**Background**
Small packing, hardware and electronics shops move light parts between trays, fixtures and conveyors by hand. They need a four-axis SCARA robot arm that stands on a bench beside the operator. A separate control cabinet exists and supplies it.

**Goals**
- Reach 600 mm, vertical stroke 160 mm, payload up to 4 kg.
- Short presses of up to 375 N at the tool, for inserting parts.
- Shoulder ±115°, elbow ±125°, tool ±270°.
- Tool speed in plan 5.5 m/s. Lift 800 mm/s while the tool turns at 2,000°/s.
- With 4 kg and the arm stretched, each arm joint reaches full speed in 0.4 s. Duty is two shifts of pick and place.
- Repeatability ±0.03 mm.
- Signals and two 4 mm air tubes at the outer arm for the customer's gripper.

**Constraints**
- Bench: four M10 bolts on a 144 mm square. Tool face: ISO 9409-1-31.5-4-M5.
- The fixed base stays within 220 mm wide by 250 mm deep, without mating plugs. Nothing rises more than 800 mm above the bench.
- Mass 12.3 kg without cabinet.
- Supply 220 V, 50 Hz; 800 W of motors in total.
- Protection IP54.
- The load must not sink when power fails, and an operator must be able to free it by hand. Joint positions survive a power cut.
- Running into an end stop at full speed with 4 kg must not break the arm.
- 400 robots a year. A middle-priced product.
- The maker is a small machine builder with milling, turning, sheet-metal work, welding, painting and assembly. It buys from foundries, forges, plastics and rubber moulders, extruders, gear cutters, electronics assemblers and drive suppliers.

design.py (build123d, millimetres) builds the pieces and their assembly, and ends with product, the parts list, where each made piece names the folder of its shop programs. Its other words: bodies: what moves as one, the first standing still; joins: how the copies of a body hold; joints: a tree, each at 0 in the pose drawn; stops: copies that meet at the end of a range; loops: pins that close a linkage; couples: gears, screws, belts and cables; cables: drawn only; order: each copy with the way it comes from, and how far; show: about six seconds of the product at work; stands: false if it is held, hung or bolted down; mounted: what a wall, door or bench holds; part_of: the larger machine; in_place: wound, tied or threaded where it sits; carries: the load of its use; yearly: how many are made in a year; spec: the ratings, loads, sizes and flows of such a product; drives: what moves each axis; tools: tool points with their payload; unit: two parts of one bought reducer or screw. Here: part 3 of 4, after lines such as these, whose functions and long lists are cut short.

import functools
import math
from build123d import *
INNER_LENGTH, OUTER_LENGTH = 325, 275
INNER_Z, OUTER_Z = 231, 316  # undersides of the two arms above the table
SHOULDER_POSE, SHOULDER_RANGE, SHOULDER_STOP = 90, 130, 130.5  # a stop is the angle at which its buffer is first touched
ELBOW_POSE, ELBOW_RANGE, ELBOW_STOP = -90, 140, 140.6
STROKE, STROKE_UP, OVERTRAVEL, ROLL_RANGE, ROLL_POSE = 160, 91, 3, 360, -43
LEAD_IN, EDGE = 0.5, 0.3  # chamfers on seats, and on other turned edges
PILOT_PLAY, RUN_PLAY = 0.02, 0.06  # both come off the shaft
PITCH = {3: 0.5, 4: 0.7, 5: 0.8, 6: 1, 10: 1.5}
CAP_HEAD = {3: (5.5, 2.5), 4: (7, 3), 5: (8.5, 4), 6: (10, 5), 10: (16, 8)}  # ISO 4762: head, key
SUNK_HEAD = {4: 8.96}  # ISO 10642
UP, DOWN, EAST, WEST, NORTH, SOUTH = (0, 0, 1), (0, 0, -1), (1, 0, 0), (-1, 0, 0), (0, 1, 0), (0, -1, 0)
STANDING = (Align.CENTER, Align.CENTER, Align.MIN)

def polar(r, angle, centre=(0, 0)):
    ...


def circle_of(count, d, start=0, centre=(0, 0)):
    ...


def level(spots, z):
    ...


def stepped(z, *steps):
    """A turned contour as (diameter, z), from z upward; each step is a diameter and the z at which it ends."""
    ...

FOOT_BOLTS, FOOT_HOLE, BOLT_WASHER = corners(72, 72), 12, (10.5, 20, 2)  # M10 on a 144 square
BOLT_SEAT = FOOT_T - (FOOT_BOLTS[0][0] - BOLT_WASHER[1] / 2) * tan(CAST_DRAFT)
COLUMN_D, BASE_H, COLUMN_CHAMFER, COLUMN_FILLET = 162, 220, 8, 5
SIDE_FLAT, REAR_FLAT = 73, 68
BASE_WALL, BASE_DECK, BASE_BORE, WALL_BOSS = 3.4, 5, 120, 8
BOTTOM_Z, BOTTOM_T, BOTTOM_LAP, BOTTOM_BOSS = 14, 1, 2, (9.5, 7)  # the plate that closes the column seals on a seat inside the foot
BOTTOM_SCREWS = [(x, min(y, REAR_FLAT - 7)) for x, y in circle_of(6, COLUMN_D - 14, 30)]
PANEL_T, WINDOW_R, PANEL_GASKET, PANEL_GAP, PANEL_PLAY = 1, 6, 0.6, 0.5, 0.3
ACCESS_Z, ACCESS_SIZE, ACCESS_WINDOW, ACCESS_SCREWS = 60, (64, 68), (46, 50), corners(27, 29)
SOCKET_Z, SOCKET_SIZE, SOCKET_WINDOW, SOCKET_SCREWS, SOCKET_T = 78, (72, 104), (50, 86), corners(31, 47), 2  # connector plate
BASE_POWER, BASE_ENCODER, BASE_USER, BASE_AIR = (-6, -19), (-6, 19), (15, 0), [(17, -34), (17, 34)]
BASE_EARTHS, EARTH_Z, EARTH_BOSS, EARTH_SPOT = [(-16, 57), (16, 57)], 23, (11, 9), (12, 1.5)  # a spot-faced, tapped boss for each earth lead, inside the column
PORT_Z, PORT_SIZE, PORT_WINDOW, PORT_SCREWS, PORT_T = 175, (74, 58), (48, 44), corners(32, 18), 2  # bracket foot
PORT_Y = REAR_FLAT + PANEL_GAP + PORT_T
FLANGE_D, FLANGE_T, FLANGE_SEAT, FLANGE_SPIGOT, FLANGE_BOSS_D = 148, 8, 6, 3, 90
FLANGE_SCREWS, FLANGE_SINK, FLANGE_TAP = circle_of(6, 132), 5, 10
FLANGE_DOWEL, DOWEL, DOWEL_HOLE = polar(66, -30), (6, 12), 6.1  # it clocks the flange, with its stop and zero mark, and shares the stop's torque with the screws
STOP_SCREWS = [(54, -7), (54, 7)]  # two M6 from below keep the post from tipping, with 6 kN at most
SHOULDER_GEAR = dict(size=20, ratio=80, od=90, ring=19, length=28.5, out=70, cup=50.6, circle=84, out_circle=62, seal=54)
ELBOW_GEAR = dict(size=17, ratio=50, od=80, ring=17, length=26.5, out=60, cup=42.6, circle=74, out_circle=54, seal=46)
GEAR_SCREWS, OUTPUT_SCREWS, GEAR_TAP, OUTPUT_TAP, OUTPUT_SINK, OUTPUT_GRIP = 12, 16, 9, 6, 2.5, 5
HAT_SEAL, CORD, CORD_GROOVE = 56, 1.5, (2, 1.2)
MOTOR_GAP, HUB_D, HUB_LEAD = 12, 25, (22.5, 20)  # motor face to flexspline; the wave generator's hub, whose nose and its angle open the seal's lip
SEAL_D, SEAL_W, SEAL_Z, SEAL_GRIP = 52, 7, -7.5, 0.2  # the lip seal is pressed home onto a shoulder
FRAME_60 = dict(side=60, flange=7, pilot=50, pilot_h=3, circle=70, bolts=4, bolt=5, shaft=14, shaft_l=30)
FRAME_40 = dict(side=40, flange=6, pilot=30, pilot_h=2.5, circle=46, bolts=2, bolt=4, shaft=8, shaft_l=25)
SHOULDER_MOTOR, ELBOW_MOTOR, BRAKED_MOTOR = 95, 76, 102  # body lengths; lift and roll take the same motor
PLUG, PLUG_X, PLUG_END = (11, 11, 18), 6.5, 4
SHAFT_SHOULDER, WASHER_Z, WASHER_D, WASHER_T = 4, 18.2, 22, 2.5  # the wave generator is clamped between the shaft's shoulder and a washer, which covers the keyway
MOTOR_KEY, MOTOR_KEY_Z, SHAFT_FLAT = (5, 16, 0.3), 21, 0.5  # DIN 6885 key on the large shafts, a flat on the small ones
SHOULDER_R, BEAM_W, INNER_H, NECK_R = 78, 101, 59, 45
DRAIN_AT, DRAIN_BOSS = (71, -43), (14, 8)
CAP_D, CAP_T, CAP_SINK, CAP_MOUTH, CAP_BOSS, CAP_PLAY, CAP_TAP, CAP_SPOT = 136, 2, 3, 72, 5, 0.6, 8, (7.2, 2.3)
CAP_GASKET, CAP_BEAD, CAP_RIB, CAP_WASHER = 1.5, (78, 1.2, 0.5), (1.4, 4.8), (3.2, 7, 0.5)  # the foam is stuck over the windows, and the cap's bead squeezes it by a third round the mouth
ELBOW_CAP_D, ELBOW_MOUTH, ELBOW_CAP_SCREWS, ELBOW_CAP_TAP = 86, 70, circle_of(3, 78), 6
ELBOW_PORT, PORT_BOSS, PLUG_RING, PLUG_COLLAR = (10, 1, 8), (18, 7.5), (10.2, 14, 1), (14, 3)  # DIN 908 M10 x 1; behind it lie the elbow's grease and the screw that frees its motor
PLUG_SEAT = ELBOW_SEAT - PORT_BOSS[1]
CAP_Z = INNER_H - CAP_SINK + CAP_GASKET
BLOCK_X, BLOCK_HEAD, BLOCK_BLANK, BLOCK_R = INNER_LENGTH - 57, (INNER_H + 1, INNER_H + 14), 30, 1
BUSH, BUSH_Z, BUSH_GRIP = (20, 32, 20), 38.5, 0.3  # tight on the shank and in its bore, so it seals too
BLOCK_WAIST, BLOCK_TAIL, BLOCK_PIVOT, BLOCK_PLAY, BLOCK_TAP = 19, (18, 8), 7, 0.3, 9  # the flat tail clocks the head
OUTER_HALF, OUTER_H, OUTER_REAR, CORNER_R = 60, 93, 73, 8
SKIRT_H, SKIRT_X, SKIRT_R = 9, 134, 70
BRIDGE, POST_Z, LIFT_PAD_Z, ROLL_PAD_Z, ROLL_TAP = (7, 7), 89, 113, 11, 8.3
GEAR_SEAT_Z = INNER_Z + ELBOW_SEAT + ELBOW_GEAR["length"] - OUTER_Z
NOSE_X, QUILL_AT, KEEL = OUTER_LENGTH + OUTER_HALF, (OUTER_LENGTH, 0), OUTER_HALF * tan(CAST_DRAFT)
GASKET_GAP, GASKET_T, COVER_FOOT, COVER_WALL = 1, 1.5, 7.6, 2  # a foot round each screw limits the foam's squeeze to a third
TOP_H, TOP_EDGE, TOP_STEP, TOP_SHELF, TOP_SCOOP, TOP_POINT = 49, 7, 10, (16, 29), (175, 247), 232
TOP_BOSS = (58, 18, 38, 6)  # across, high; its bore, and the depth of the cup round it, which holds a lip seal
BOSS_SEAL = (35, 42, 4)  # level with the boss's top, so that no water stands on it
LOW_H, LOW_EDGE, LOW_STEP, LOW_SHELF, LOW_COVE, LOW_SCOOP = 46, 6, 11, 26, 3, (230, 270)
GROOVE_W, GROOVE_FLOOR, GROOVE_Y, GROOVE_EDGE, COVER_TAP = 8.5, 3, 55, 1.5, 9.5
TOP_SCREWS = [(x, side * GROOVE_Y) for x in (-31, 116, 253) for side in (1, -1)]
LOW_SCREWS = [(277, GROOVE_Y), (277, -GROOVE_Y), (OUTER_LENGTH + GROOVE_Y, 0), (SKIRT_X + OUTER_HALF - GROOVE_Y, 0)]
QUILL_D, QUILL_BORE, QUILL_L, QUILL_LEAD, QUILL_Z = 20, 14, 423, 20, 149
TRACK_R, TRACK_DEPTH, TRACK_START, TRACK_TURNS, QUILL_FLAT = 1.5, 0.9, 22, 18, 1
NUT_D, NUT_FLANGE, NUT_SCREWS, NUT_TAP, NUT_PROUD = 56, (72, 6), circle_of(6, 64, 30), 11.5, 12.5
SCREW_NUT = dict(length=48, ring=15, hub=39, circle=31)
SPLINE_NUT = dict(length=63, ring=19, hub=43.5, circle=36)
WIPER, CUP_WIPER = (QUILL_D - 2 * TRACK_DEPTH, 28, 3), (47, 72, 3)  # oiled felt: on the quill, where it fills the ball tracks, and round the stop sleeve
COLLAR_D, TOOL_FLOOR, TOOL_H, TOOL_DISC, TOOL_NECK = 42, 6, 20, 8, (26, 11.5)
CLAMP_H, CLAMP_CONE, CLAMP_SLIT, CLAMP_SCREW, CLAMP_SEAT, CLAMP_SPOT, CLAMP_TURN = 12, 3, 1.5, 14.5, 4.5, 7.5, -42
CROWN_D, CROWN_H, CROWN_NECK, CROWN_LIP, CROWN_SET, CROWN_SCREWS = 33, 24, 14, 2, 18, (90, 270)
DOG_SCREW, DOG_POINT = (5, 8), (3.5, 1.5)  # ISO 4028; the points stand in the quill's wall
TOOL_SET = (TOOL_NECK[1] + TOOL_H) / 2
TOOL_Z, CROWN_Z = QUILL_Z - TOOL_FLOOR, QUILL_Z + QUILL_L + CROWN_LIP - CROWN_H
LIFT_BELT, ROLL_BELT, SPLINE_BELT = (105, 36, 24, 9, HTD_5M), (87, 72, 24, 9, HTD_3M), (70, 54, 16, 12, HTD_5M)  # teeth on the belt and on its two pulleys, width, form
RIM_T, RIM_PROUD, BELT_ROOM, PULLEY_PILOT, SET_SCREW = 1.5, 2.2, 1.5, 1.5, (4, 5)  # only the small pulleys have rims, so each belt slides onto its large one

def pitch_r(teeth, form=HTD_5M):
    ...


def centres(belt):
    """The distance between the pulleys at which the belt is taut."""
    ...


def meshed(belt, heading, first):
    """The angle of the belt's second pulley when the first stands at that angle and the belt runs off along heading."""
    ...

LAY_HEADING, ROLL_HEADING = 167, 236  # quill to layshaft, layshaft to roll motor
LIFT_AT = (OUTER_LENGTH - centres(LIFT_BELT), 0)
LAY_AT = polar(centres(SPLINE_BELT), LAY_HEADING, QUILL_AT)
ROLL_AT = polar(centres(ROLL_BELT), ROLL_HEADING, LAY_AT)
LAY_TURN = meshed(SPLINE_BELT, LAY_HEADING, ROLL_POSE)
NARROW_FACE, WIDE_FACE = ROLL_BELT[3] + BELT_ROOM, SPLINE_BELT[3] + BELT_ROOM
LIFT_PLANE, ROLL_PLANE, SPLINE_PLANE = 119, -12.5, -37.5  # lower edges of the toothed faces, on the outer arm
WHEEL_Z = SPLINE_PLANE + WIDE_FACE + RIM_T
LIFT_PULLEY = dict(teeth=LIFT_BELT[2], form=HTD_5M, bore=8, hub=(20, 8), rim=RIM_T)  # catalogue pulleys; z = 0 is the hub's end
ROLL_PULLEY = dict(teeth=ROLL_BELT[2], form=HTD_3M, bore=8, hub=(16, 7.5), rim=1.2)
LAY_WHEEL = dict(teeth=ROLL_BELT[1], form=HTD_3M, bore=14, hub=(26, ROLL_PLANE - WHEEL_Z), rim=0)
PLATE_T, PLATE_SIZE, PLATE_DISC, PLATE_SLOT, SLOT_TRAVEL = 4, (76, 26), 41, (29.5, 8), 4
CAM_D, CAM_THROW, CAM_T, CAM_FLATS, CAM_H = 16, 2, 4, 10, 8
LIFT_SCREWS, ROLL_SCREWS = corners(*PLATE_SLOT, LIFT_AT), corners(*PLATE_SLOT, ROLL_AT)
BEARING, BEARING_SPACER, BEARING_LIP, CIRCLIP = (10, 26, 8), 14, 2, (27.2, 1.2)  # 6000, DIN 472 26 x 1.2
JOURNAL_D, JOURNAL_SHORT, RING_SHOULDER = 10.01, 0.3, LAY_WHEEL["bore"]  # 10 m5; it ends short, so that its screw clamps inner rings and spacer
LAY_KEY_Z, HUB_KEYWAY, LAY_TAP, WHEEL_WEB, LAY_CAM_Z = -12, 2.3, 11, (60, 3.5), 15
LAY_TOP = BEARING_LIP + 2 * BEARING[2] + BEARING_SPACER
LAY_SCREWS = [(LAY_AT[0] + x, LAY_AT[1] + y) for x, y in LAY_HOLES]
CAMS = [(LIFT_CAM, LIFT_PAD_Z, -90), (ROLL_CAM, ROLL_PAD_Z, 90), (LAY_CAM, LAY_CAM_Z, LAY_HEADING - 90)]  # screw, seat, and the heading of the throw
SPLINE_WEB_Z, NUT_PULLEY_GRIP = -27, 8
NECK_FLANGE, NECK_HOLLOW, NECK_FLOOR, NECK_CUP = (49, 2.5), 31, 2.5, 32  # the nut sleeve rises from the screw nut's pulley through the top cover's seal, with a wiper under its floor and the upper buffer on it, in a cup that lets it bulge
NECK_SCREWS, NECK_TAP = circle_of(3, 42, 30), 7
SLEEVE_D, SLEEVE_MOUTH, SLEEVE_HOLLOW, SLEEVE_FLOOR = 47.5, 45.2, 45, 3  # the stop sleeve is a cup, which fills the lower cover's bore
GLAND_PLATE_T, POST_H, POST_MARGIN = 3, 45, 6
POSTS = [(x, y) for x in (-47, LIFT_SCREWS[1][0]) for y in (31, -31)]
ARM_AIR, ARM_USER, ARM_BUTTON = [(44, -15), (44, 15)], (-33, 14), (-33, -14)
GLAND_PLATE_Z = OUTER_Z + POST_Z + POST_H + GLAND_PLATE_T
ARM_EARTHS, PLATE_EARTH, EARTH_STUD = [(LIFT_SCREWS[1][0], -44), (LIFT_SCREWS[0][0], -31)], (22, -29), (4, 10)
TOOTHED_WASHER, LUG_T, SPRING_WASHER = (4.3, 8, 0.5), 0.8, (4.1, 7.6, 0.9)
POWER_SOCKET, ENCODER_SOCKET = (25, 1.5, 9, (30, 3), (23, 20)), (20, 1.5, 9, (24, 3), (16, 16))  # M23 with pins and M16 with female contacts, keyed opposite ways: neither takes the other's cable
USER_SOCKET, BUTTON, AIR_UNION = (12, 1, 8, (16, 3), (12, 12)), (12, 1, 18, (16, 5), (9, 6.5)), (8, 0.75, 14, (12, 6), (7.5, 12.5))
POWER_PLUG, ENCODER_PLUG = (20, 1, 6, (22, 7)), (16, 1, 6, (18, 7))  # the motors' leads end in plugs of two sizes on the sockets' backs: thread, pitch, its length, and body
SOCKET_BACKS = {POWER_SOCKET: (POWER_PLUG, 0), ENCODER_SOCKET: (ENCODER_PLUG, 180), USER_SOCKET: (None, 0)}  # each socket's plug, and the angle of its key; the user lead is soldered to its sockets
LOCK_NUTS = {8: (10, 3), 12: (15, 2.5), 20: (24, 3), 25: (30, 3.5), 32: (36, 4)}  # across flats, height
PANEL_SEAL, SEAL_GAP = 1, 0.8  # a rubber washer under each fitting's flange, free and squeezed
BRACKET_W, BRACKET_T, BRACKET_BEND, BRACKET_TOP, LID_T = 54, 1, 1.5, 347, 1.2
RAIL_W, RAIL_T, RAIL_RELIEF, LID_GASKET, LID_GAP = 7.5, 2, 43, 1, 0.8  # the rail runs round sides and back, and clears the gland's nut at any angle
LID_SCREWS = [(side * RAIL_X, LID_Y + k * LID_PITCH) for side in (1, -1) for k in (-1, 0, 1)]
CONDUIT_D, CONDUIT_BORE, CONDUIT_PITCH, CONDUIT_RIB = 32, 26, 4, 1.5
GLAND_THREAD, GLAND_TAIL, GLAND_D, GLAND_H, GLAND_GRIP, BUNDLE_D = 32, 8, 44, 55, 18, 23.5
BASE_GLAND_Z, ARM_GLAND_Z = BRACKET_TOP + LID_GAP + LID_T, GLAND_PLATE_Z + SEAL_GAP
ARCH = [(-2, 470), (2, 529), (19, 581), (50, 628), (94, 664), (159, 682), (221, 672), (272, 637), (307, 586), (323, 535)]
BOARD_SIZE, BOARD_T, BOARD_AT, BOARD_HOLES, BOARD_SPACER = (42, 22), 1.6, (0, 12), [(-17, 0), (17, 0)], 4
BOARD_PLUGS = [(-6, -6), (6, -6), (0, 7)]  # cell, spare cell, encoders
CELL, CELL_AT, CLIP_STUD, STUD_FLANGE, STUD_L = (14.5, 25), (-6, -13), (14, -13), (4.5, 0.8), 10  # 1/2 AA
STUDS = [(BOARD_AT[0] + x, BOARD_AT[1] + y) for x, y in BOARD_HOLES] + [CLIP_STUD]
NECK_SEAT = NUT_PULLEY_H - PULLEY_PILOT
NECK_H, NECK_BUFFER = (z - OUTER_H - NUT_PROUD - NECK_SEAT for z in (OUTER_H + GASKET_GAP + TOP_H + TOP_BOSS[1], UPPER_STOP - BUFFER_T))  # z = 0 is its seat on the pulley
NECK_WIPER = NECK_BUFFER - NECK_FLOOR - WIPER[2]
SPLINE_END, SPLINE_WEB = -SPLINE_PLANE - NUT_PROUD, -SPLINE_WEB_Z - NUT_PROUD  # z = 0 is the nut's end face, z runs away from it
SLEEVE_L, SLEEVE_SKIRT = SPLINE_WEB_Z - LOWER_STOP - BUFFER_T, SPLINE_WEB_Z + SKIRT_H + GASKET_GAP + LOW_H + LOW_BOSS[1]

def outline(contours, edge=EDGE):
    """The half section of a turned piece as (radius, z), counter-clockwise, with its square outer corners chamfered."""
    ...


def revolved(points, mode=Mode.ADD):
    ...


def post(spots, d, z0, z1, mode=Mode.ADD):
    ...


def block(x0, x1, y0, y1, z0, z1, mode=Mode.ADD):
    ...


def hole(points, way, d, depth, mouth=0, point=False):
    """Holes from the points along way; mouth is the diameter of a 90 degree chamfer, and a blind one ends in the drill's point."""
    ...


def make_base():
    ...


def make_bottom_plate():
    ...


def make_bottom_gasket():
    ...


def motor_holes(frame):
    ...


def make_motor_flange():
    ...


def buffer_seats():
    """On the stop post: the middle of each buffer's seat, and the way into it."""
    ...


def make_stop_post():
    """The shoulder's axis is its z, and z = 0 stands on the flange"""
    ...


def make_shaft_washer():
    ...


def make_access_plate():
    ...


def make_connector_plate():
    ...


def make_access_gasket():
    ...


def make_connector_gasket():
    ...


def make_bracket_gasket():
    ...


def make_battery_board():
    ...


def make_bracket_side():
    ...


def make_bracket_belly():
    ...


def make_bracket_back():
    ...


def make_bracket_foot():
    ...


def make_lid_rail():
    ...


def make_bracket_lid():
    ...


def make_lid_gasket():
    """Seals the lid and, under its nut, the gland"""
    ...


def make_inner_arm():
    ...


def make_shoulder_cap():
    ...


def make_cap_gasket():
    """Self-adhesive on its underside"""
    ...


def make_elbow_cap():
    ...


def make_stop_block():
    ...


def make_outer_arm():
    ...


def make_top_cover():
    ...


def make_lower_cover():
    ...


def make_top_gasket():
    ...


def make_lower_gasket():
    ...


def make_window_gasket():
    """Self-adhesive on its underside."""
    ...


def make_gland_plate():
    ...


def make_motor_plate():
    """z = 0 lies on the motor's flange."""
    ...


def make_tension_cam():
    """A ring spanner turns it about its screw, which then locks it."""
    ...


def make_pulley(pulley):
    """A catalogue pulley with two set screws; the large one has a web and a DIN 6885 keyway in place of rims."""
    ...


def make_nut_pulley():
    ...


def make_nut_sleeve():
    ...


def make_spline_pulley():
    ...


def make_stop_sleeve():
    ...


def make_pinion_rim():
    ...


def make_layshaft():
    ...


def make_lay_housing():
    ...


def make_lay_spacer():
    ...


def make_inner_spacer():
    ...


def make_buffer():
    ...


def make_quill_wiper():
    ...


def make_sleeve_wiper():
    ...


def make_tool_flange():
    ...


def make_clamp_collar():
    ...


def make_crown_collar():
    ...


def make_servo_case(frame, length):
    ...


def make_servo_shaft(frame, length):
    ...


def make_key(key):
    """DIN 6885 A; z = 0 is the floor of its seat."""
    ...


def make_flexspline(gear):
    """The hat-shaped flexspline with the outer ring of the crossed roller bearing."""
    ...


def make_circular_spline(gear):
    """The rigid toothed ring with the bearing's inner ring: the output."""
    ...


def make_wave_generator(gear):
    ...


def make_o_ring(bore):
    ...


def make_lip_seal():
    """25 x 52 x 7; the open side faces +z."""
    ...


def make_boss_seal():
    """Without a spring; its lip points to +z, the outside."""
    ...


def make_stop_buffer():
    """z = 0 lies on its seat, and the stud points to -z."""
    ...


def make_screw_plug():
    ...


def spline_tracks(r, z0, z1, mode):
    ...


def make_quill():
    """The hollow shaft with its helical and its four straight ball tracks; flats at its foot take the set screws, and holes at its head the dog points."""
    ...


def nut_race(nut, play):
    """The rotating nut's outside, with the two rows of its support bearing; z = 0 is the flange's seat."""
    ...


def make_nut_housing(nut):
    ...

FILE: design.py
def make_rotary_nut(nut):
    race, r = nut_race(nut, 0)
    bore, end = (QUILL_D + RUN_PLAY - PILOT_PLAY) / 2, NUT_PROUD - nut["length"]
    with BuildPart() as body:
        revolved([(bore, end), (r - 3, end), (r - 3, -nut["ring"] - 2), (r, -nut["ring"] - 2), *race, (r, NUT_PROUD - EDGE), (r - EDGE, NUT_PROUD), (bore, NUT_PROUD)])
        hole(level(circle_of(6, nut["circle"]), NUT_PROUD), DOWN, 5, 10)
        if nut is SPLINE_NUT:  # its four rows of balls
            spline_tracks(TRACK_R - RUN_PLAY / 2, end, NUT_PROUD, Mode.ADD)
    return body.part


def make_belt(belt, first):
    """Round its first pulley, which stands at the origin at the angle first, and its second on +x."""
    form = belt[4]
    r1, r2, distance = pitch_r(belt[1], form), pitch_r(belt[2], form), centres(belt)
    lean = math.degrees(math.asin((r1 - r2) / distance))
    far = (distance, 0)

    def loop(h):
        a, b, c, d = polar(r1 + h, 90 - lean), polar(r1 + h, lean - 90), polar(r2 + h, lean - 90, far), polar(r2 + h, 90 - lean, far)
        return [Edge.make_three_point_arc(a, (-r1 - h, 0), b), Edge.make_line(b, c), Edge.make_three_point_arc(c, (distance + r2 + h, 0), d), Edge.make_line(d, a)]

    def tooth(s):
        for on_pitch, sunk in zip(loop(0), loop(-form["land"] - form["sunk"])):
            if s <= on_pitch.length:
                return sunk @ (s / on_pitch.length)
            s -= on_pitch.length

    start = math.radians(first - 90 + lean) * r1 % form["pitch"]
    with BuildPart() as band:
        with BuildSketch():
            add(Face(Wire(loop(form["back"])), [Wire(loop(-form["land"]))]))
            with Locations(*[tooth(start + k * form["pitch"]) for k in range(belt[0])]):
                Circle(form["tooth"])
        extrude(amount=belt[3], dir=UP)
    return band.part


def make_ring(bore, d, t):
    """Washers, spacers, sleeves and bearing rings."""
    with BuildPart() as ring:
        Cylinder(d / 2, t, align=STANDING)
        hole([(0, 0, 0)], UP, bore, t)
    return ring.part


def make_circlip():
    with BuildPart() as clip:
        with BuildSketch():
            Circle(CIRCLIP[0] / 2)
            with Locations((0.6, 0)):
                Circle(CIRCLIP[0] / 2 - 2.4, mode=Mode.SUBTRACT)
            Rectangle(CIRCLIP[0], 5, align=(Align.MIN, Align.CENTER), mode=Mode.SUBTRACT)
        extrude(amount=CIRCLIP[1])
    return clip.part


def hexagon(flats, z0, z1, mode=Mode.ADD):
    with BuildSketch(Plane.XY.offset(z0)) as section:
        RegularPolygon(flats / 2, 6, major_radius=False, rotation=30)
    extrude(section.sketch, amount=z1 - z0, mode=mode)


def shank(size, length):
    return [(0, -length), (0.39 * size, -length), (size / 2, 0.11 * size - length)]


def make_cap_screw(size, length):
    head, key = CAP_HEAD[size]
    with BuildPart() as screw:
        revolved([*shank(size, length), (size / 2, 0), (head / 2, 0), (head / 2, 0.9 * size), (head / 2 - 0.1 * size, size), (0, size)])
        hexagon(key, 0.45 * size, size, Mode.SUBTRACT)
    return screw.part


def make_button_screw(size, length):
    with BuildPart() as screw:
        with BuildSketch(Plane.XZ):
            with BuildLine():
                Polyline((0.42 * size, 0.55 * size), (0, 0.55 * size), *shank(size, length), (size / 2, 0), (0.95 * size, 0), (0.95 * size, 0.08 * size))
                RadiusArc((0.95 * size, 0.08 * size), (0.42 * size, 0.55 * size), -size)
            make_face()
        revolve(axis=Axis.Z)
        hexagon(size / 2 + 0.5, 0.2 * size, size, Mode.SUBTRACT)
    return screw.part


def make_sunk_screw(size, length):
    with BuildPart() as screw:
        revolved([*shank(size, length), (size / 2, (size - SUNK_HEAD[size]) / 2), (SUNK_HEAD[size] / 2, 0), (0, 0)])
        hexagon(size / 2 + 0.5, -0.4 * size, 0, Mode.SUBTRACT)
    return screw.part


def make_set_screw(size, length):
    with BuildPart() as screw:
        revolved([*shank(size, length), (size / 2, 0), (0, 0)])
        hexagon(size / 2, -2, 0, Mode.SUBTRACT)
    return screw.part


def make_dog_screw():
    (size, length), (dog, reach) = DOG_SCREW, DOG_POINT
    r = (dog - RUN_PLAY) / 2
    with BuildPart() as screw:
        revolved([(0, -length), (r, -length), (r, reach - length), (0.42 * size, reach - length), (size / 2, reach + 0.08 * size - length), (size / 2, 0), (0, 0)])
        hexagon(size / 2, -3, 0, Mode.SUBTRACT)
    return screw.part


def make_dowel():
    with BuildPart() as dowel:
        revolved(outline((stepped(0, DOWEL), []), DOWEL[0] / 10))
    return dowel.part


def make_nut(size, flats, high):
    with BuildPart() as nut:
        hexagon(flats, 0, high)
        hole([(0, 0, 0)], UP, size, high)
    return nut.part


def make_standoff():
    with BuildPart() as standoff:
        hexagon(7, 0, POST_H)
        post([(0, 0)], 4, -8, 0)
        hole([(0, 0, POST_H)], DOWN, 4, 10)
    return standoff.part


def make_earth_stud():
    """Self-clinching; z = 0 is its head, flush with the plate."""
    with BuildPart() as stud:
        revolved([(r, -z) for r, z in [*shank(*EARTH_STUD), (EARTH_STUD[0] / 2, 0), (0, 0)]])
    return stud.part


def make_weld_stud():
    with BuildPart() as stud:
        post([(0, 0)], STUD_FLANGE[0], 0, STUD_FLANGE[1])
        post([(0, 0)], 3, 0, STUD_L)
    return stud.part


def make_panel_fitting(fitting):
    """A socket, button or air union; z = 0 lies on its seal."""
    thread, _, tail, flange, nose = fitting
    with BuildPart() as body:
        revolved(outline((stepped(-tail, (thread, 0), flange, nose), [])))
        if fitting is AIR_UNION:
            hole([(0, 0, nose[1])], DOWN, 4, 11)
            hole([(0, 0, -tail)], UP, 4, 11)
            hole([(0, 0, nose[1])], DOWN, 2.5, tail + nose[1])
        elif fitting is not BUTTON:  # the contacts lie in a keyed recess
            plug, key = SOCKET_BACKS[fitting]
            hole([(0, 0, nose[1])], DOWN, nose[0] - 3, nose[1] - 4)
            with Locations(Rot(0, 0, key)):
                block(nose[0] / 2 - 2.7, nose[0] / 2 - 1, -0.8, 0.8, 3, nose[1] - 1)
            if plug:
                hole([(0, 0, -tail)], UP, plug[0], plug[2] + 1.5)
    return body.part


def make_panel_seal(fitting):
    return make_ring(fitting[0], fitting[3][0], PANEL_SEAL)


def make_harness_plug(plug):
    """z = 0 lies on the socket's back."""
    thread, _, length, body = plug
    with BuildPart() as shell:
        revolved(outline((stepped(-length, (thread, 0), body), [])))
    return shell.part


def make_earth_lug():
    """M4 ring terminal; its barrel points along +x."""
    with BuildPart() as lug:
        post([(0, 0)], 8, 0, LUG_T)
        block(0, 8, -1.5, 1.5, 0, LUG_T)
        with Locations((10, 0, 2)):
            Cylinder(2, 8, rotation=(0, 90, 0))
        hole([(0, 0, 0)], UP, 4.3, LUG_T)
    return lug.part


def make_cell():
    with BuildPart() as cell:
        with Locations((0, 0, CELL[0] / 2 + 1.5)):
            Cylinder(CELL[0] / 2, CELL[1], rotation=(0, 90, 0))
    return cell.part

def make_cell_clip():
    tab = CLIP_STUD[0] - CELL_AT[0]
    with BuildPart() as clip:
        with BuildSketch(Plane.YZ):
            with Locations((0, CELL[0] / 2 + 1.5)):
                Circle(CELL[0] / 2 + 1.2)
                Circle(CELL[0] / 2 - 0.05, mode=Mode.SUBTRACT)
                Rectangle(CELL[0] - 2, CELL[0], align=(Align.CENTER, Align.MIN), mode=Mode.SUBTRACT)
        extrude(amount=6, both=True)
        block(-6, tab + 4, -4, 4, 0, 1.45)
        hole([(tab, 0, 0)], UP, 3.2, 2)
        hole([(tab, 0, 0)], UP, STUD_FLANGE[0] + 0.3, STUD_FLANGE[1] + 0.05)
    return clip.part


def gland_journal(play):
    r = 15 + play
    return [(r, 6 - play), (r, 9 - play), (r + 1.5, 9 - play), (r + 1.5, 12 + play), (r, 12 + play)]


def make_gland_body():
    """The insert in its tail grips the bundle, so that the leads twist in the conduit and not at their plugs."""
    bore, play = CONDUIT_BORE / 2, RUN_PLAY
    with BuildPart() as body:
        revolved([(BUNDLE_D / 2, -GLAND_TAIL), (GLAND_THREAD / 2, -GLAND_TAIL), (GLAND_THREAD / 2, 0), (GLAND_D / 2, 0), (GLAND_D / 2, 6), (20.5, 8), (20, 18), (17, 22), (15 + play, 22), *gland_journal(play)[::-1],
                  (bore, 6 - play), (bore, 6 - GLAND_TAIL), (BUNDLE_D / 2, 4 - GLAND_TAIL)])
        with BuildSketch():  # spanner flats
            RegularPolygon(GLAND_D / 2 - 1, 8, major_radius=False)
        extrude(amount=GLAND_H, both=True, mode=Mode.INTERSECT)
    return body.part


def make_gland_swivel():
    """Its claw ring catches in the conduit's third groove."""
    bore, grip, r, claw = CONDUIT_BORE / 2, CONDUIT_D / 2, GLAND_D / 2 - 1, GLAND_H - GLAND_GRIP + 3 * CONDUIT_PITCH
    with BuildPart() as swivel:
        revolved([(bore, 6), *gland_journal(0), (15, 22.3), (16, 22.3), (16, 25), (r, 28), (r, GLAND_H - 5), (r - 1, GLAND_H - 2), (r - 3.5, GLAND_H), (grip, GLAND_H),
                  (grip, claw + 0.55), (grip - 0.5, claw - 0.1), (grip - 0.5, claw - 0.3), (grip, claw - 0.3), (grip, GLAND_H - GLAND_GRIP), (bore, GLAND_H - GLAND_GRIP)])
        post(circle_of(16, 2 * r - 1.4), 3.4, 29, GLAND_H - 5)  # grip ribs
    return swivel.part


@functools.cache
def arch():
    """The conduit's middle line, from the shoulder axis to the elbow axis."""
    start, end = Vector(0, 0, BASE_GLAND_Z + GLAND_H + 1), Vector(INNER_LENGTH, 0, ARM_GLAND_Z + GLAND_H + 1)
    grip = Vector(0, 0, GLAND_GRIP + 1)
    return Wire([Edge.make_line(start - grip, start), Edge.make_spline([start, *[(x, 0, z) for x, z in ARCH], end], [UP, DOWN]), Edge.make_line(end, end - grip)])


def make_conduit():
    path = arch()
    ribs = round(path.length / CONDUIT_PITCH)

    def ring(share, d):
        return Wire.make_circle(d / 2, Plane(path @ share, x_dir=NORTH, z_dir=path % share))

    rings = [ring((k + part) / ribs, CONDUIT_D - 2 * CONDUIT_RIB * low) for k in range(ribs) for part, low in ((0, 1), (0.25, 0), (0.75, 0))]
    with BuildPart() as conduit:
        add(Solid.make_loft([*rings, ring(1, CONDUIT_D - 2 * CONDUIT_RIB)], ruled=True))
        add(Solid.make_loft([ring(k / 80, CONDUIT_BORE) for k in range(81)], ruled=True), mode=Mode.SUBTRACT)
    return conduit.part


# Where the pieces stand

FLIP = Rot(180, 0, 0)
INNER = Pos(0, 0, INNER_Z)
OUTER = Pos(INNER_LENGTH, 0, OUTER_Z) * Rot(0, 0, ELBOW_POSE)
FLANGE = Pos(0, 0, BASE_H)
SHOULDER = FLANGE * Pos(0, 0, FLANGE_SEAT) * Rot(0, 0, 90)  # the two reducers' seats
ELBOW = OUTER * Pos(0, 0, GEAR_SEAT_Z) * FLIP
MOTOR = Pos(0, 0, -MOTOR_GAP)
LIFT = OUTER * Pos(*LIFT_AT, LIFT_PAD_Z)  # the two small motors' flanges
ROLL = OUTER * Pos(*ROLL_AT, ROLL_PAD_Z + PLATE_T) * Rot(0, 180, 0)
LIFT_TURN, ROLL_TURN = Rot(0, 0, meshed(LIFT_BELT, 180, 0)), Rot(0, 0, 180 - meshed(ROLL_BELT, ROLL_HEADING, LAY_TURN))
LIFT_HUB = LIFT * LIFT_TURN * Pos(0, 0, LIFT_PLANE + NARROW_FACE + LIFT_PULLEY["rim"] + LIFT_PULLEY["hub"][1] - LIFT_PAD_Z) * FLIP
ROLL_HUB = ROLL * ROLL_TURN * Pos(0, 0, ROLL_PAD_Z + PLATE_T - ROLL_PLANE - NARROW_FACE - ROLL_PULLEY["rim"] - ROLL_PULLEY["hub"][1])
LAY = OUTER * Pos(LAY_AT)
LAY_SHAFT = LAY * Rot(0, 0, LAY_TURN)
WHEEL_HUB = LAY_SHAFT * Pos(0, 0, WHEEL_Z)
SCREW_SEAT, SPLINE_SEAT = OUTER * Pos(*QUILL_AT, OUTER_H), OUTER * Pos(QUILL_AT) * FLIP
SCREW_FACE, SPLINE_FACE = SCREW_SEAT * Pos(0, 0, NUT_PROUD), SPLINE_SEAT * Rot(0, 0, -ROLL_POSE) * Pos(0, 0, NUT_PROUD)
QUILL = OUTER * Pos(*QUILL_AT, -OUTER_Z) * Rot(0, 0, ROLL_POSE)
TOOL, CROWN = QUILL * Pos(0, 0, TOOL_Z), QUILL * Pos(0, 0, CROWN_Z)
CLAMP = TOOL * Pos(0, 0, TOOL_H) * Rot(0, 0, CLAMP_TURN)
STOP = FLANGE * Pos(0, 0, FLANGE_T) * Rot(0, 0, 180 - SHOULDER_POSE)
BUFFERS = [STOP * Plane(mouth, z_dir=-Vector(way)).location for mouth, way in buffer_seats()]
BLOCK = INNER * Pos(BLOCK_X, 0)
NECK = SCREW_FACE * Pos(0, 0, NECK_SEAT)
TOP_RIM, LOW_RIM = OUTER * Pos(0, 0, OUTER_H), OUTER * Pos(0, 0, -SKIRT_H) * FLIP
GLAND_PLATE = OUTER * Pos(0, 0, GLAND_PLATE_Z - OUTER_Z)  # its upper face
LID = Pos(0, 0, BASE_GLAND_Z)
ACCESS = Plane((-SIDE_FLAT - PANEL_GAP - PANEL_T, 0, ACCESS_Z), x_dir=NORTH, z_dir=EAST).location  # z runs into the base from each plate's outer face
SOCKETS = Plane((0, REAR_FLAT + PANEL_GAP + SOCKET_T, SOCKET_Z), x_dir=EAST, z_dir=SOUTH).location
PORT = Plane((0, PORT_Y, PORT_Z), x_dir=EAST, z_dir=SOUTH).location
SIDEWAYS = Plane.YZ.location
BOARD_Z = PANEL_T + STUD_FLANGE[1] + BOARD_SPACER
BASE_FITTINGS, ARM_FITTINGS = SOCKETS * Pos(0, 0, -SEAL_GAP), GLAND_PLATE * Pos(0, 0, SEAL_GAP)  # the fittings' flanges, on their seals
EARTH_SEATS = [*[Pos(*at, EARTH_Z) * Rot(0, 0, -90) * FLIP for at in BASE_EARTHS], *[OUTER * Pos(*at, POST_Z) * Rot(0, 0, 180) for at in ARM_EARTHS], GLAND_PLATE * Pos(*PLATE_EARTH, -GLAND_PLATE_T) * FLIP]
EARTH_LUGS = [at * Pos(0, 0, TOOTHED_WASHER[2]) for at in EARTH_SEATS]
EARTH_HEADS = [at * Pos(0, 0, LUG_T + SPRING_WASHER[2]) for at in EARTH_LUGS]


def placed(frame, spots, z, turn=Location()):
    return [frame * Pos(x, y, z) * turn for x, y in spots]


def radial(frame, z, angle, r):
    """The place of a set screw whose outer end lies at radius r."""
    return frame * Pos(0, 0, z) * Rot(0, 0, angle) * Pos(r, 0) * Rot(0, 90, 0)


def spot(frame, *point):
    return [round(v, 3) for v in (frame * Pos(*point)).position]


def heading(frame, *way):
    return [round(v, 4) for v in ((frame * Pos(*way)).position - frame.position).normalized()]


SET_SEATS = [(LIFT_HUB, LIFT_PULLEY, -SHAFT_FLAT), (ROLL_HUB, ROLL_PULLEY, -SHAFT_FLAT), (WHEEL_HUB, LAY_WHEEL, 0.4 * MOTOR_KEY[0])]  # the first screw bears on the flat or the key
PULLEY_SETS = [radial(hub, pulley["hub"][1] / 2, a, pulley["bore"] / 2 + (rise if a == 0 else -PILOT_PLAY / 2) + SET_SCREW[1]) for hub, pulley, rise in SET_SEATS for a in (0, 90)]
TOOL_SETS = [radial(TOOL, TOOL_SET, a, QUILL_D / 2 - QUILL_FLAT + 10) for a in (0, 90)]
CROWN_SETS = [radial(CROWN, CROWN_SET, a, (QUILL_D - PILOT_PLAY) / 2 - DOG_POINT[1] + DOG_SCREW[1]) for a in CROWN_SCREWS]
SLOT_SCREWS = [(LIFT_SCREWS, LIFT_PAD_Z + PLATE_T), (ROLL_SCREWS, ROLL_PAD_Z + PLATE_T), (LAY_SCREWS, ROLL_PAD_Z)]
GEARS = [(SHOULDER, SHOULDER_GEAR), (ELBOW, ELBOW_GEAR)]

if __name__ == "__main__":
    cap, button, sunk, grub, ring = map(functools.cache, (make_cap_screw, make_button_screw, make_sunk_screw, make_set_screw, make_ring))
    lock_nut = functools.cache(lambda size: make_nut(size, *LOCK_NUTS[size]))
    fitting, panel_seal = functools.cache(make_panel_fitting), functools.cache(make_panel_seal)
    side, motor_plate, cam, buffer, wiper, shaft_washer = make_bracket_side(), make_motor_plate(), make_tension_cam(), make_buffer(), make_quill_wiper(), make_shaft_washer()
    plug, dog_screw, braked_case, braked_shaft = functools.cache(make_harness_plug), make_dog_screw(), make_servo_case(FRAME_40, BRAKED_MOTOR), make_servo_shaft(FRAME_40, BRAKED_MOTOR)
    gland, swivel, seal, hat_seal, key = make_gland_body(), make_gland_swivel(), make_lip_seal(), make_o_ring(HAT_SEAL), make_key(MOTOR_KEY)
    stop_buffer, standoff, stud, lug, small_nut = make_stop_buffer(), make_standoff(), make_weld_stud(), make_earth_lug(), make_nut(3, 5.5, 2.4)
    washer, large_washer, cord = ring(4.3, 9, 0.8), ring(4.3, 12, 1), CORD_GROOVE[1] - CORD / 2
    assembly = Compound(children=[
        Location() * make_base(),  # Base-1
        Pos(*FOOT_BOLTS[2], BOLT_SEAT) * ring(*BOLT_WASHER),  # Anchor washer-1
        Pos(*FOOT_BOLTS[2], BOLT_SEAT + BOLT_WASHER[2]) * cap(10, BOLT_SEAT + BOLT_WASHER[2]),  # Anchor bolt-1
        Pos(0, 0, BOTTOM_Z - PANEL_GAP - BOTTOM_T) * make_bottom_plate(),  # Bottom plate-1
        Pos(0, 0, BOTTOM_Z - PANEL_GAP) * make_bottom_gasket(),  # Bottom gasket-1
        *[at * button(3, 8) for at in placed(Location(), BOTTOM_SCREWS, BOTTOM_Z - PANEL_GAP - BOTTOM_T, FLIP)],  # Bottom screw
        FLANGE * Pos(*FLANGE_DOWEL, -BASE_DECK) * make_dowel(),  # Flange dowel-1
        FLANGE * make_motor_flange(),  # Motor flange-1
        *[at * cap(5, 12) for at in placed(FLANGE, FLANGE_SCREWS, FLANGE_T - FLANGE_SINK)],  # Flange screw
        STOP * make_stop_post(),  # Stop post-1
        *[at * stop_buffer for at in BUFFERS],  # Stop buffer
        *[at * cap(6, 20) for at in placed(STOP, STOP_SCREWS, -FLANGE_T - FLANGE_SPIGOT, FLIP)],  # Stop screw
        SHOULDER * MOTOR * make_servo_case(FRAME_60, SHOULDER_MOTOR),  # Shoulder motor-1
        SHOULDER * MOTOR * make_servo_shaft(FRAME_60, SHOULDER_MOTOR),  # Shoulder motor shaft-1
        SHOULDER * make_flexspline(SHOULDER_GEAR),  # Shoulder flexspline-1
        SHOULDER * make_circular_spline(SHOULDER_GEAR),  # Shoulder circular spline-1
        SHOULDER * make_wave_generator(SHOULDER_GEAR),  # Shoulder wave generator-1
        SHOULDER * Pos(0, 0, SHOULDER_GEAR["length"] - cord) * make_o_ring(SHOULDER_GEAR["seal"]),  # Shoulder O-ring-1
        ELBOW * MOTOR * make_servo_case(FRAME_60, ELBOW_MOTOR),  # Elbow motor-1
        ELBOW * MOTOR * make_servo_shaft(FRAME_60, ELBOW_MOTOR),  # Elbow motor shaft-1
        ELBOW * make_flexspline(ELBOW_GEAR),  # Elbow flexspline-1
        ELBOW * make_circular_spline(ELBOW_GEAR),  # Elbow circular spline-1
        ELBOW * make_wave_generator(ELBOW_GEAR),  # Elbow wave generator-1
        ELBOW * Pos(0, 0, ELBOW_GEAR["length"] - cord) * make_o_ring(ELBOW_GEAR["seal"]),  # Elbow O-ring-1
        *[at * Pos(0, 0, cord) * hat_seal for at, _ in GEARS],  # Flexspline O-ring
        *[at * Pos(0, 0, SEAL_Z) * seal for at, _ in GEARS],  # Lip seal
        *[at * MOTOR * Pos(FRAME_60["shaft"] / 2 - 0.6 * MOTOR_KEY[0], 0, MOTOR_KEY_Z) * Rot(0, 90, 0) * key for at, _ in GEARS],  # Motor key
        *[at * Pos(0, 0, WASHER_Z) * shaft_washer for at, _ in GEARS],  # Shaft washer
        *[at * Pos(0, 0, WASHER_Z + WASHER_T) * cap(5, 12) for at, _ in GEARS],  # Shaft screw
        *[p * cap(5, 16) for at, _ in GEARS for p in placed(at * MOTOR, motor_holes(FRAME_60), -FRAME_60["flange"], FLIP)],  # Motor screw
        *[p * cap(3, 25) for at, gear in GEARS for p in placed(at, circle_of(GEAR_SCREWS, gear["circle"]), gear["ring"])],  # Reducer screw
        *[p * cap(3, 10) for at, gear in GEARS for p in placed(at, circle_of(OUTPUT_SCREWS, gear["out_circle"]), gear["length"] + OUTPUT_GRIP)],  # Output screw
        ACCESS * make_access_plate(),  # Access plate-1
        ACCESS * Pos(0, 0, PANEL_T) * make_access_gasket(),  # Access gasket-1
        *[at * button(3, 8) for at in placed(ACCESS, ACCESS_SCREWS, 0, FLIP)],  # Access screw
        *[at * stud for at in placed(ACCESS, STUDS, PANEL_T)],  # Weld stud
        *[at * ring(3.2, 6, BOARD_SPACER) for at in placed(ACCESS, STUDS[:2], PANEL_T + STUD_FLANGE[1])],  # Board spacer
        ACCESS * Pos(*BOARD_AT, BOARD_Z) * make_battery_board(),  # Battery board-1
        ACCESS * Pos(*CELL_AT, PANEL_T) * make_cell_clip(),  # Cell clip-1
        ACCESS * Pos(*CELL_AT, PANEL_T) * make_cell(),  # Encoder cell-1
        *[at * small_nut for at in placed(ACCESS, STUDS[:2], BOARD_Z + BOARD_T) + placed(ACCESS, STUDS[2:], PANEL_T + 1.45)],  # Stud nut
        SOCKETS * make_connector_plate(),  # Connector plate-1
        SOCKETS * Pos(0, 0, SOCKET_T) * make_connector_gasket(),  # Connector gasket-1
        *[at * button(4, 10) for at in placed(SOCKETS, SOCKET_SCREWS, 0, FLIP)],  # Connector plate screw
        BASE_FITTINGS * Pos(BASE_POWER) * FLIP * fitting(POWER_SOCKET),  # Power socket-1
        SOCKETS * Pos(BASE_POWER) * FLIP * panel_seal(POWER_SOCKET),  # Power socket seal-1
        SOCKETS * Pos(*BASE_POWER, SOCKET_T) * Rot(0, 0, 30) * lock_nut(25),  # Socket nut-1
        BASE_FITTINGS * Pos(*BASE_POWER, POWER_SOCKET[2]) * plug(POWER_PLUG),  # Power plug-1
        BASE_FITTINGS * Pos(BASE_ENCODER) * FLIP * fitting(ENCODER_SOCKET),  # Encoder socket-1
        SOCKETS * Pos(BASE_ENCODER) * FLIP * panel_seal(ENCODER_SOCKET),  # Encoder socket seal-1
        SOCKETS * Pos(*BASE_ENCODER, SOCKET_T) * Rot(0, 0, 30) * lock_nut(20),  # Encoder socket nut-1
        BASE_FITTINGS * Pos(*BASE_ENCODER, ENCODER_SOCKET[2]) * plug(ENCODER_PLUG),  # Encoder plug-1
        *[at * fitting(USER_SOCKET) for at in placed(BASE_FITTINGS, [BASE_USER], 0, FLIP) + placed(ARM_FITTINGS, [ARM_USER], 0)],  # User socket
        ARM_FITTINGS * Pos(ARM_BUTTON) * fitting(BUTTON),  # Brake release button-1
        *[at * panel_seal(USER_SOCKET) for at in placed(SOCKETS, [BASE_USER], 0, FLIP) + placed(GLAND_PLATE, [ARM_USER, ARM_BUTTON], 0)],  # Panel seal
        *[at * lock_nut(12) for at in placed(SOCKETS, [BASE_USER], SOCKET_T) + placed(GLAND_PLATE, [ARM_USER, ARM_BUTTON], -GLAND_PLATE_T, FLIP)],  # Panel nut
        *[at * fitting(AIR_UNION) for at in placed(BASE_FITTINGS, BASE_AIR, 0, FLIP) + placed(ARM_FITTINGS, ARM_AIR, 0)],  # Air union
        *[at * panel_seal(AIR_UNION) for at in placed(SOCKETS, BASE_AIR, 0, FLIP) + placed(GLAND_PLATE, ARM_AIR, 0)],  # Union seal
        *[at * lock_nut(8) for at in placed(SOCKETS, BASE_AIR, SOCKET_T) + placed(GLAND_PLATE, ARM_AIR, -GLAND_PLATE_T, FLIP)],  # Union nut
        *[at * ring(*TOOTHED_WASHER) for at in EARTH_SEATS],  # Toothed washer
        *[at * lug for at in EARTH_LUGS],  # Earth lug
        *[at * Pos(0, 0, LUG_T) * ring(*SPRING_WASHER) for at in EARTH_LUGS],  # Spring washer
        *[at * cap(4, 10) for at in EARTH_HEADS[:4]],  # Earth screw
        GLAND_PLATE * Pos(PLATE_EARTH) * FLIP * make_earth_stud(),  # Earth stud-1
        EARTH_HEADS[4] * make_nut(4, 7, 3.2),  # Earth nut-1
        PORT * make_bracket_foot(),  # Bracket foot-1
        PORT * Pos(0, 0, PORT_T) * make_bracket_gasket(),  # Bracket gasket-1
        *[at * cap(4, 10) for at in placed(PORT, PORT_SCREWS, 0, FLIP)],  # Bracket screw
        *[Pos(x, 0, 0) * SIDEWAYS * side for x in (-BRACKET_W / 2, BRACKET_W / 2 - BRACKET_T)],  # Bracket side
        Pos(BRACKET_T - BRACKET_W / 2, 0, 0) * SIDEWAYS * make_bracket_belly(),  # Bracket belly-1
        Pos(BRACKET_T - BRACKET_W / 2, 0, 0) * SIDEWAYS * make_bracket_back(),  # Bracket back-1
        Pos(0, 0, BRACKET_TOP - RAIL_T) * make_lid_rail(),  # Lid rail-1
        LID * Pos(0, 0, -LID_T) * make_bracket_lid(),  # Bracket lid-1
        LID * Pos(0, 0, -LID_T - LID_GASKET) * make_lid_gasket(),  # Lid gasket-1
        *[at * cap(3, 6) for at in placed(LID, LID_SCREWS, 0)],  # Lid screw
        *[at * gland for at in (LID, ARM_FITTINGS)],  # Gland
        *[at * swivel for at in (LID, ARM_FITTINGS)],  # Gland swivel
        GLAND_PLATE * ring(GLAND_THREAD, GLAND_D - 2, PANEL_SEAL),  # Gland seal-1
        *[at * FLIP * lock_nut(32) for at in (LID * Pos(0, 0, -LID_T - LID_GAP), GLAND_PLATE * Pos(0, 0, -GLAND_PLATE_T))],  # Gland nut
        Location() * make_conduit(),  # Conduit-1
        INNER * make_inner_arm(),  # Inner arm-1
        INNER * Pos(0, 0, INNER_H - CAP_SINK) * make_cap_gasket(),  # Cap gasket-1
        INNER * Pos(0, 0, CAP_Z) * make_shoulder_cap(),  # Shoulder cap-1
        INNER * Pos(0, 0, CAP_Z + CAP_T - CAP_SPOT[1]) * ring(*CAP_WASHER),  # Cap washer-1
        INNER * Pos(0, 0, CAP_Z + CAP_T - CAP_SPOT[1] + CAP_WASHER[2]) * button(3, 12),  # Cap screw-1
        INNER * Pos(DRAIN_AT) * FLIP * cap(5, 8),  # Drain screw-1
        INNER * Pos(INNER_LENGTH, 0, PLUG_SEAT) * FLIP * ring(*PLUG_RING),  # Sealing ring-1
        INNER * Pos(INNER_LENGTH, 0, PLUG_SEAT - PLUG_RING[2]) * FLIP * make_screw_plug(),  # Grease plug-1
        INNER * Pos(INNER_LENGTH, 0, 0) * make_elbow_cap(),  # Elbow cap-1
        *[at * button(3, 6) for at in placed(INNER * Pos(INNER_LENGTH, 0), ELBOW_CAP_SCREWS, 0, FLIP)],  # Elbow cap screw
        BLOCK * make_stop_block(),  # Stop block-1
        BLOCK * Pos(0, 0, BUSH_Z) * ring(BUSH[0] - BUSH_GRIP, BUSH[1] + BUSH_GRIP, BUSH[2]),  # Stop bush-1
        BLOCK * Pos(0, 0, -BLOCK_PLAY) * FLIP * large_washer,  # Block washer-1
        BLOCK * Pos(0, 0, -BLOCK_PLAY - 1) * FLIP * button(4, 8),  # Block screw-1
        OUTER * make_outer_arm(),  # Outer arm-1
        TOP_RIM * make_top_gasket(),  # Top gasket-1
        TOP_RIM * Pos(0, 0, GASKET_GAP) * make_top_cover(),  # Top cover-1
        TOP_RIM * Pos(*QUILL_AT, GASKET_GAP + TOP_H + TOP_BOSS[1] - BOSS_SEAL[2]) * make_boss_seal(),  # Boss seal-1
        LOW_RIM * make_lower_gasket(),  # Lower gasket-1
        LOW_RIM * Pos(0, 0, GASKET_GAP) * make_lower_cover(),  # Lower cover-1
        LOW_RIM * Pos(*QUILL_AT, GASKET_GAP + LOW_H - COVER_WALL - CUP_WIPER[2]) * make_sleeve_wiper(),  # Sleeve wiper-1
        *[at * button(4, 12) for rim, spots in ((TOP_RIM, TOP_SCREWS), (LOW_RIM, LOW_SCREWS)) for at in placed(rim, spots, GASKET_GAP + GROOVE_FLOOR)],  # Cover screw
        *[at * standoff for at in placed(OUTER, POSTS, POST_Z)],  # Post
        GLAND_PLATE * Pos(0, 0, -GLAND_PLATE_T) * make_gland_plate(),  # Gland plate-1
        *[at * sunk(4, 12) for at in placed(GLAND_PLATE, POSTS, 0)],  # Post screw
        GLAND_PLATE * make_window_gasket(),  # Window gasket-1
        LIFT * braked_case,  # Lift motor-1
        LIFT * LIFT_TURN * braked_shaft,  # Lift motor shaft-1
        ROLL * braked_case,  # Roll motor-1
        ROLL * ROLL_TURN * braked_shaft,  # Roll motor shaft-1
        *[at * motor_plate for at in (LIFT, ROLL)],  # Motor plate
        *[p * cap(4, 10) for at in (LIFT, ROLL) for p in placed(at, motor_holes(FRAME_40), -FRAME_40["flange"], FLIP)],  # Small motor screw
        *[at * washer for spots, z in SLOT_SCREWS for at in placed(OUTER, spots, z)],  # Slot washer
        *[at * cap(4, 12) for spots, z in SLOT_SCREWS for at in placed(OUTER, spots, z + 0.8)],  # Slot screw
        *[OUTER * Pos(*at, z) * Rot(0, 0, throw) * Pos(CAM_THROW, 0) * cam for at, z, throw in CAMS],  # Tension cam
        *[OUTER * Pos(*at, z + CAM_H) * cap(4, 16) for at, z, _ in CAMS],  # Tension screw
        LIFT_HUB * make_pulley(LIFT_PULLEY),  # Lift pulley-1
        ROLL_HUB * make_pulley(ROLL_PULLEY),  # Roll pulley-1
        *[at * grub(*SET_SCREW) for at in PULLEY_SETS],  # Set screw
        LAY * make_lay_housing(),  # Layshaft housing-1
        *[LAY * Pos(0, 0, z) * ring(15.16, *BEARING[1:]) for z in (BEARING_LIP, LAY_TOP - BEARING[2])],  # Bearing outer ring
        *[LAY * Pos(0, 0, z) * ring(BEARING[0], 15.1, BEARING[2]) for z in (BEARING_LIP, LAY_TOP - BEARING[2])],  # Bearing inner ring
        LAY * Pos(0, 0, BEARING_LIP + BEARING[2]) * make_lay_spacer(),  # Bearing spacer-1
        LAY * Pos(0, 0, BEARING_LIP + BEARING[2]) * make_inner_spacer(),  # Inner spacer-1
        LAY * Pos(0, 0, LAY_TOP) * make_circlip(),  # Circlip-1
        LAY_SHAFT * Pos(0, 0, SPLINE_PLANE) * make_layshaft(),  # Layshaft-1
        LAY_SHAFT * Pos(RING_SHOULDER / 2 - 0.6 * MOTOR_KEY[0], 0, LAY_KEY_Z) * Rot(0, 90, 0) * key,  # Layshaft key-1
        WHEEL_HUB * make_pulley(LAY_WHEEL),  # Layshaft pulley-1
        LAY * Pos(0, 0, SPLINE_PLANE - RIM_T) * make_pinion_rim(),  # Pinion rim-1
        LAY * Pos(0, 0, SPLINE_PLANE - RIM_T) * FLIP * button(4, 10),  # Rim screw-1
        LAY * Pos(0, 0, LAY_TOP) * large_washer,  # Layshaft washer-1
        LAY * Pos(0, 0, LAY_TOP + 1) * cap(4, 10),  # Layshaft screw-1

        OUTER * Pos(*QUILL_AT, LIFT_PLANE + BELT_ROOM / 2) * Rot(0, 0, 180) * make_belt(LIFT_BELT, -180),  # Lift belt-1
        LAY * Pos(0, 0, ROLL_PLANE + BELT_ROOM / 2) * Rot(0, 0, ROLL_HEADING) * make_belt(ROLL_BELT, LAY_TURN - ROLL_HEADING),  # Roll belt-1
        OUTER * Pos(*QUILL_AT, SPLINE_PLANE + BELT_ROOM / 2) * Rot(0, 0, LAY_HEADING) * make_belt(SPLINE_BELT, ROLL_POSE - LAY_HEADING),  # Spline belt-1
        SCREW_SEAT * make_nut_housing(SCREW_NUT),  # Screw nut housing-1
        SCREW_SEAT * make_rotary_nut(SCREW_NUT),  # Screw nut-1
        SPLINE_SEAT * make_nut_housing(SPLINE_NUT),  # Spline nut housing-1
        SPLINE_FACE * Pos(0, 0, -NUT_PROUD) * make_rotary_nut(SPLINE_NUT),  # Spline nut-1
        *[p * cap(4, 16) for at in (SCREW_SEAT, SPLINE_SEAT) for p in placed(at, NUT_SCREWS, NUT_FLANGE[1])],  # Nut screw
        SCREW_FACE * make_nut_pulley(),  # Screw nut pulley-1
        *[at * cap(5, 16) for at in placed(SCREW_FACE, circle_of(6, SCREW_NUT["circle"]), NUT_PULLEY_GRIP)],  # Nut pulley screw
        NECK * make_nut_sleeve(),  # Nut sleeve-1
        *[at * cap(3, 8) for at in placed(NECK, NECK_SCREWS, NECK_FLANGE[1])],  # Sleeve screw
        SPLINE_FACE * make_spline_pulley(),  # Spline pulley-1
        SPLINE_FACE * Pos(0, 0, SPLINE_WEB) * make_stop_sleeve(),  # Stop sleeve-1
        *[at * cap(5, 25) for at in placed(SPLINE_FACE, circle_of(6, SPLINE_NUT["circle"]), SPLINE_WEB + SLEEVE_FLOOR)],  # Spline pulley screw
        *[at * buffer for at in (NECK * Pos(0, 0, NECK_BUFFER), SPLINE_FACE * Pos(0, 0, SPLINE_WEB + SLEEVE_L))],  # Quill buffer
        *[at * wiper for at in (NECK * Pos(0, 0, NECK_WIPER), SPLINE_FACE * Pos(0, 0, SPLINE_WEB - WIPER[2]))],  # Quill wiper
        QUILL * Pos(0, 0, QUILL_Z) * make_quill(),  # Quill-1
        CROWN * make_crown_collar(),  # Upper collar-1
        *[at * dog_screw for at in CROWN_SETS],  # Dog screw
        CLAMP * make_clamp_collar(),  # Lower collar-1
        CLAMP * Pos(CLAMP_SCREW, CLAMP_SEAT, CLAMP_H / 2) * Rot(-90, 0, 0) * cap(4, 16),  # Collar screw-1
        TOOL * make_tool_flange(),  # Tool flange-1
        *[at * grub(5, 10) for at in TOOL_SETS],  # Tool set screw
    ])


# The product

def each(name, first, last=None):
    """Copies first to last of a piece, or the first so many."""
    return [f"{name}-{k}" for k in (range(first, last + 1) if last else range(1, first + 1))]


def one(*names):
    return [f"{name}-1" for name in names]


def made(name, material, finish):
    return {name: {"folder": name.lower().replace(" ", "_"), "material": material, "finish": finish}}


def unit(bought, material, finish, grams, threads=(), **words):
    return {"bought": bought, "material": material, "finish": finish, "grams": grams, **({"threads": list(threads)} if threads else {}), **words}


def thread(d, z0, z1, spots=((0, 0),), male=False, pitch=None):
    return [{"male": male, "d": d, "pitch": pitch or PITCH[d], "from": [x, y, z0], "to": [x, y, z1]} for x, y in spots]


def servo(name, rating, case_grams, shaft_grams, large):
    bought = f"AC servo motor {rating}, 220 V, 3000 rpm rated and 5000 peak, absolute encoder"
    end = FRAME_60["shaft_l"]
    return {f"{name} motor": unit(bought, "aluminium", "black paint", case_grams),
            f"{name} motor shaft": unit(bought, "steel", "bright steel", shaft_grams, thread(5, end, end - 12) if large else ())}


def reducer(name, gear, grams):
    bought = f"strain wave reducer, hat type with crossed roller bearing, size {gear['size']}, {gear['ratio']} to 1"
    return {f"{name} flexspline": unit(bought, "alloy steel", "blackened steel", grams[0]),
            f"{name} circular spline": unit(bought, "alloy steel", "bright steel", grams[1], thread(3, gear["length"], gear["length"] - OUTPUT_TAP, circle_of(OUTPUT_SCREWS, gear["out_circle"]))),
            f"{name} wave generator": unit(bought, "alloy steel", "bright steel", grams[2]),
            f"{name} O-ring": {"bought": f"ORING {gear['seal']}x{CORD}"}}


def panel_fitting(bought, fitting, finish, grams, plug=None):
    back = thread(plug[0], -fitting[2], plug[2] + 1.5 - fitting[2], pitch=plug[1]) if plug else []
    return unit(bought, "brass", finish, grams, thread(fitting[0], 0, -fitting[2], male=True, pitch=fitting[1]) + back)


def flat_seal(bore, d):
    return unit(f"flat rubber sealing washer {bore} x {d} x {PANEL_SEAL}, NBR", "rubber NBR", "black rubber", round((d ** 2 - bore ** 2) * PANEL_SEAL / 1000, 2))


def panel_nut(size, pitch, grams):
    return unit(f"hex lock nut M{size}x{pitch}", "brass", "nickel", grams, thread(size, 0, LOCK_NUTS[size][1], pitch=pitch))


def timing_belt(belt):
    pitch = belt[4]["pitch"]
    return unit(f"timing belt HTD {pitch}M, {belt[3]} wide, endless, {belt[0] * pitch} long, {belt[0]} teeth", "rubber", "black rubber", round(belt[0] * belt[3] * pitch ** 2 / 1400), flexible=True)


def timing_pulley(pulley, grams):
    count, form, bore, (hub, low), rim = pulley.values()
    threads = [{"male": False, "d": SET_SCREW[0], "pitch": PITCH[SET_SCREW[0]], "from": [*polar(bore / 2, a), low / 2], "to": [*polar(hub / 2, a), low / 2]} for a in (0, 90)]
    return unit(f"timing pulley HTD {form['pitch']}M, {count} teeth, 9 mm belt, bore {bore}, " + ("with flanges" if rim else "keyway"), "aluminium", "aluminium", grams, threads)


def harness_plug(bought, plug, colour, grams):
    return unit(bought, "PA6", f"{colour} plastic", grams, thread(plug[0], 0, -plug[2], male=True, pitch=plug[1]))


def hinge(name, on, moves, frame, **words):
    return {"name": name, "type": "hinge", "on": on, "moves": moves, "at": spot(frame, 0, 0, 0), "axis": UP, **words}


def put(copies, way=None, travel=40):
    return {"put": [copies] if isinstance(copies, str) else copies, **({"from": way, "travel": travel} if way else {})}


def group(name, *steps):
    return {"group": name, "steps": list(steps)}


def set_screws(names, places):
    return [put(name, heading(at, *UP), 20) for name, at in zip(names, places)]


def earth_steps(terminals, way, fasteners):
    return [put([f"{name}-{k}" for k in terminals], way, 25) for name in ("Toothed washer", "Earth lug", "Spring washer")] + [put(fasteners, way, 30)]


def reducer_steps(name, k, frame):
    """Motor with its key, and the reducer's rings with their O-rings, each built aside."""
    return [group(f"{name} motor", put(one(f"{name} motor", f"{name} motor shaft")), put(f"Motor key-{k}", heading(frame, *EAST), 35)),
            group(f"{name} reducer", put(one(f"{name} flexspline", f"{name} circular spline")),
                  put(f"Flexspline O-ring-{k}", heading(frame, *DOWN), 15), put(f"{name} O-ring-1", heading(frame, *UP), 10))]


def small_motor_steps(name, k, frame):
    out, back = heading(frame, *UP), heading(frame, *DOWN)
    return group(f"{name} drive", put(one(f"{name} motor", f"{name} motor shaft")), put(f"Motor plate-{k}", out, 35), put(each("Small motor screw", 2 * k - 1, 2 * k), back, 115),
                 put(f"{name} pulley-1", out, 35), *set_screws(each("Set screw", 2 * k - 1, 2 * k), PULLEY_SETS[2 * k - 2:]))


def on_arm(*stations):
    """Cable points on the outer arm, each a place and a direction in its frame."""
    return [["outer arm", spot(OUTER, *p), heading(OUTER, *way)] for p, way in stations]


def on_base(*stations):
    return [["base", [round(v, 3) for v in p], [round(v, 4) for v in Vector(way).normalized()]] for p, way in stations]


def plug_face(frame, motor, length, side, face):
    """The middle of one face of a motor's power (side -1) or encoder (side 1) plug."""
    centre = Vector(side * PLUG_X, motor["side"] / 2 + PLUG[1] / 2, PLUG_END + PLUG[2] / 2 - length)
    return spot(frame, *(centre + Vector(*(f * size / 2 for f, size in zip(face, PLUG)))))


def board_plug(k):
    return spot(ACCESS, BOARD_AT[0] + BOARD_PLUGS[k][0], BOARD_AT[1] + BOARD_PLUGS[k][1], BOARD_Z + BOARD_T)


POWER_BACK, ENCODER_BACK, USER_BACK = (socket[2] + (plug[3][1] if plug else 0) for socket, (plug, _) in SOCKET_BACKS.items())


def behind(panel_spot, depth, dx=0, dz=0):
    """Where a lead leaves its plug or union, behind the connector plate."""
    return spot(BASE_FITTINGS, panel_spot[0] + dx, panel_spot[1] + dz, depth)


HARNESS_BEND, HARNESS_ROW = 21, 5.5
HARNESS_LINE = [(39, 100), (39, PORT_Z), (117.5, PORT_Z), (117.5, 299), (88, 328.5), (0, 328.5), (0, 360)]  # through the bracket, as (y, z)
HARNESS_FAN, HARNESS_EDGE = 1.75, {-6: (-21, 0), 0: (21, -0.4), 6: (21, 0.4)}  # in the bracket the leads lie side by side, with the earth lead and the two tubes at the edges
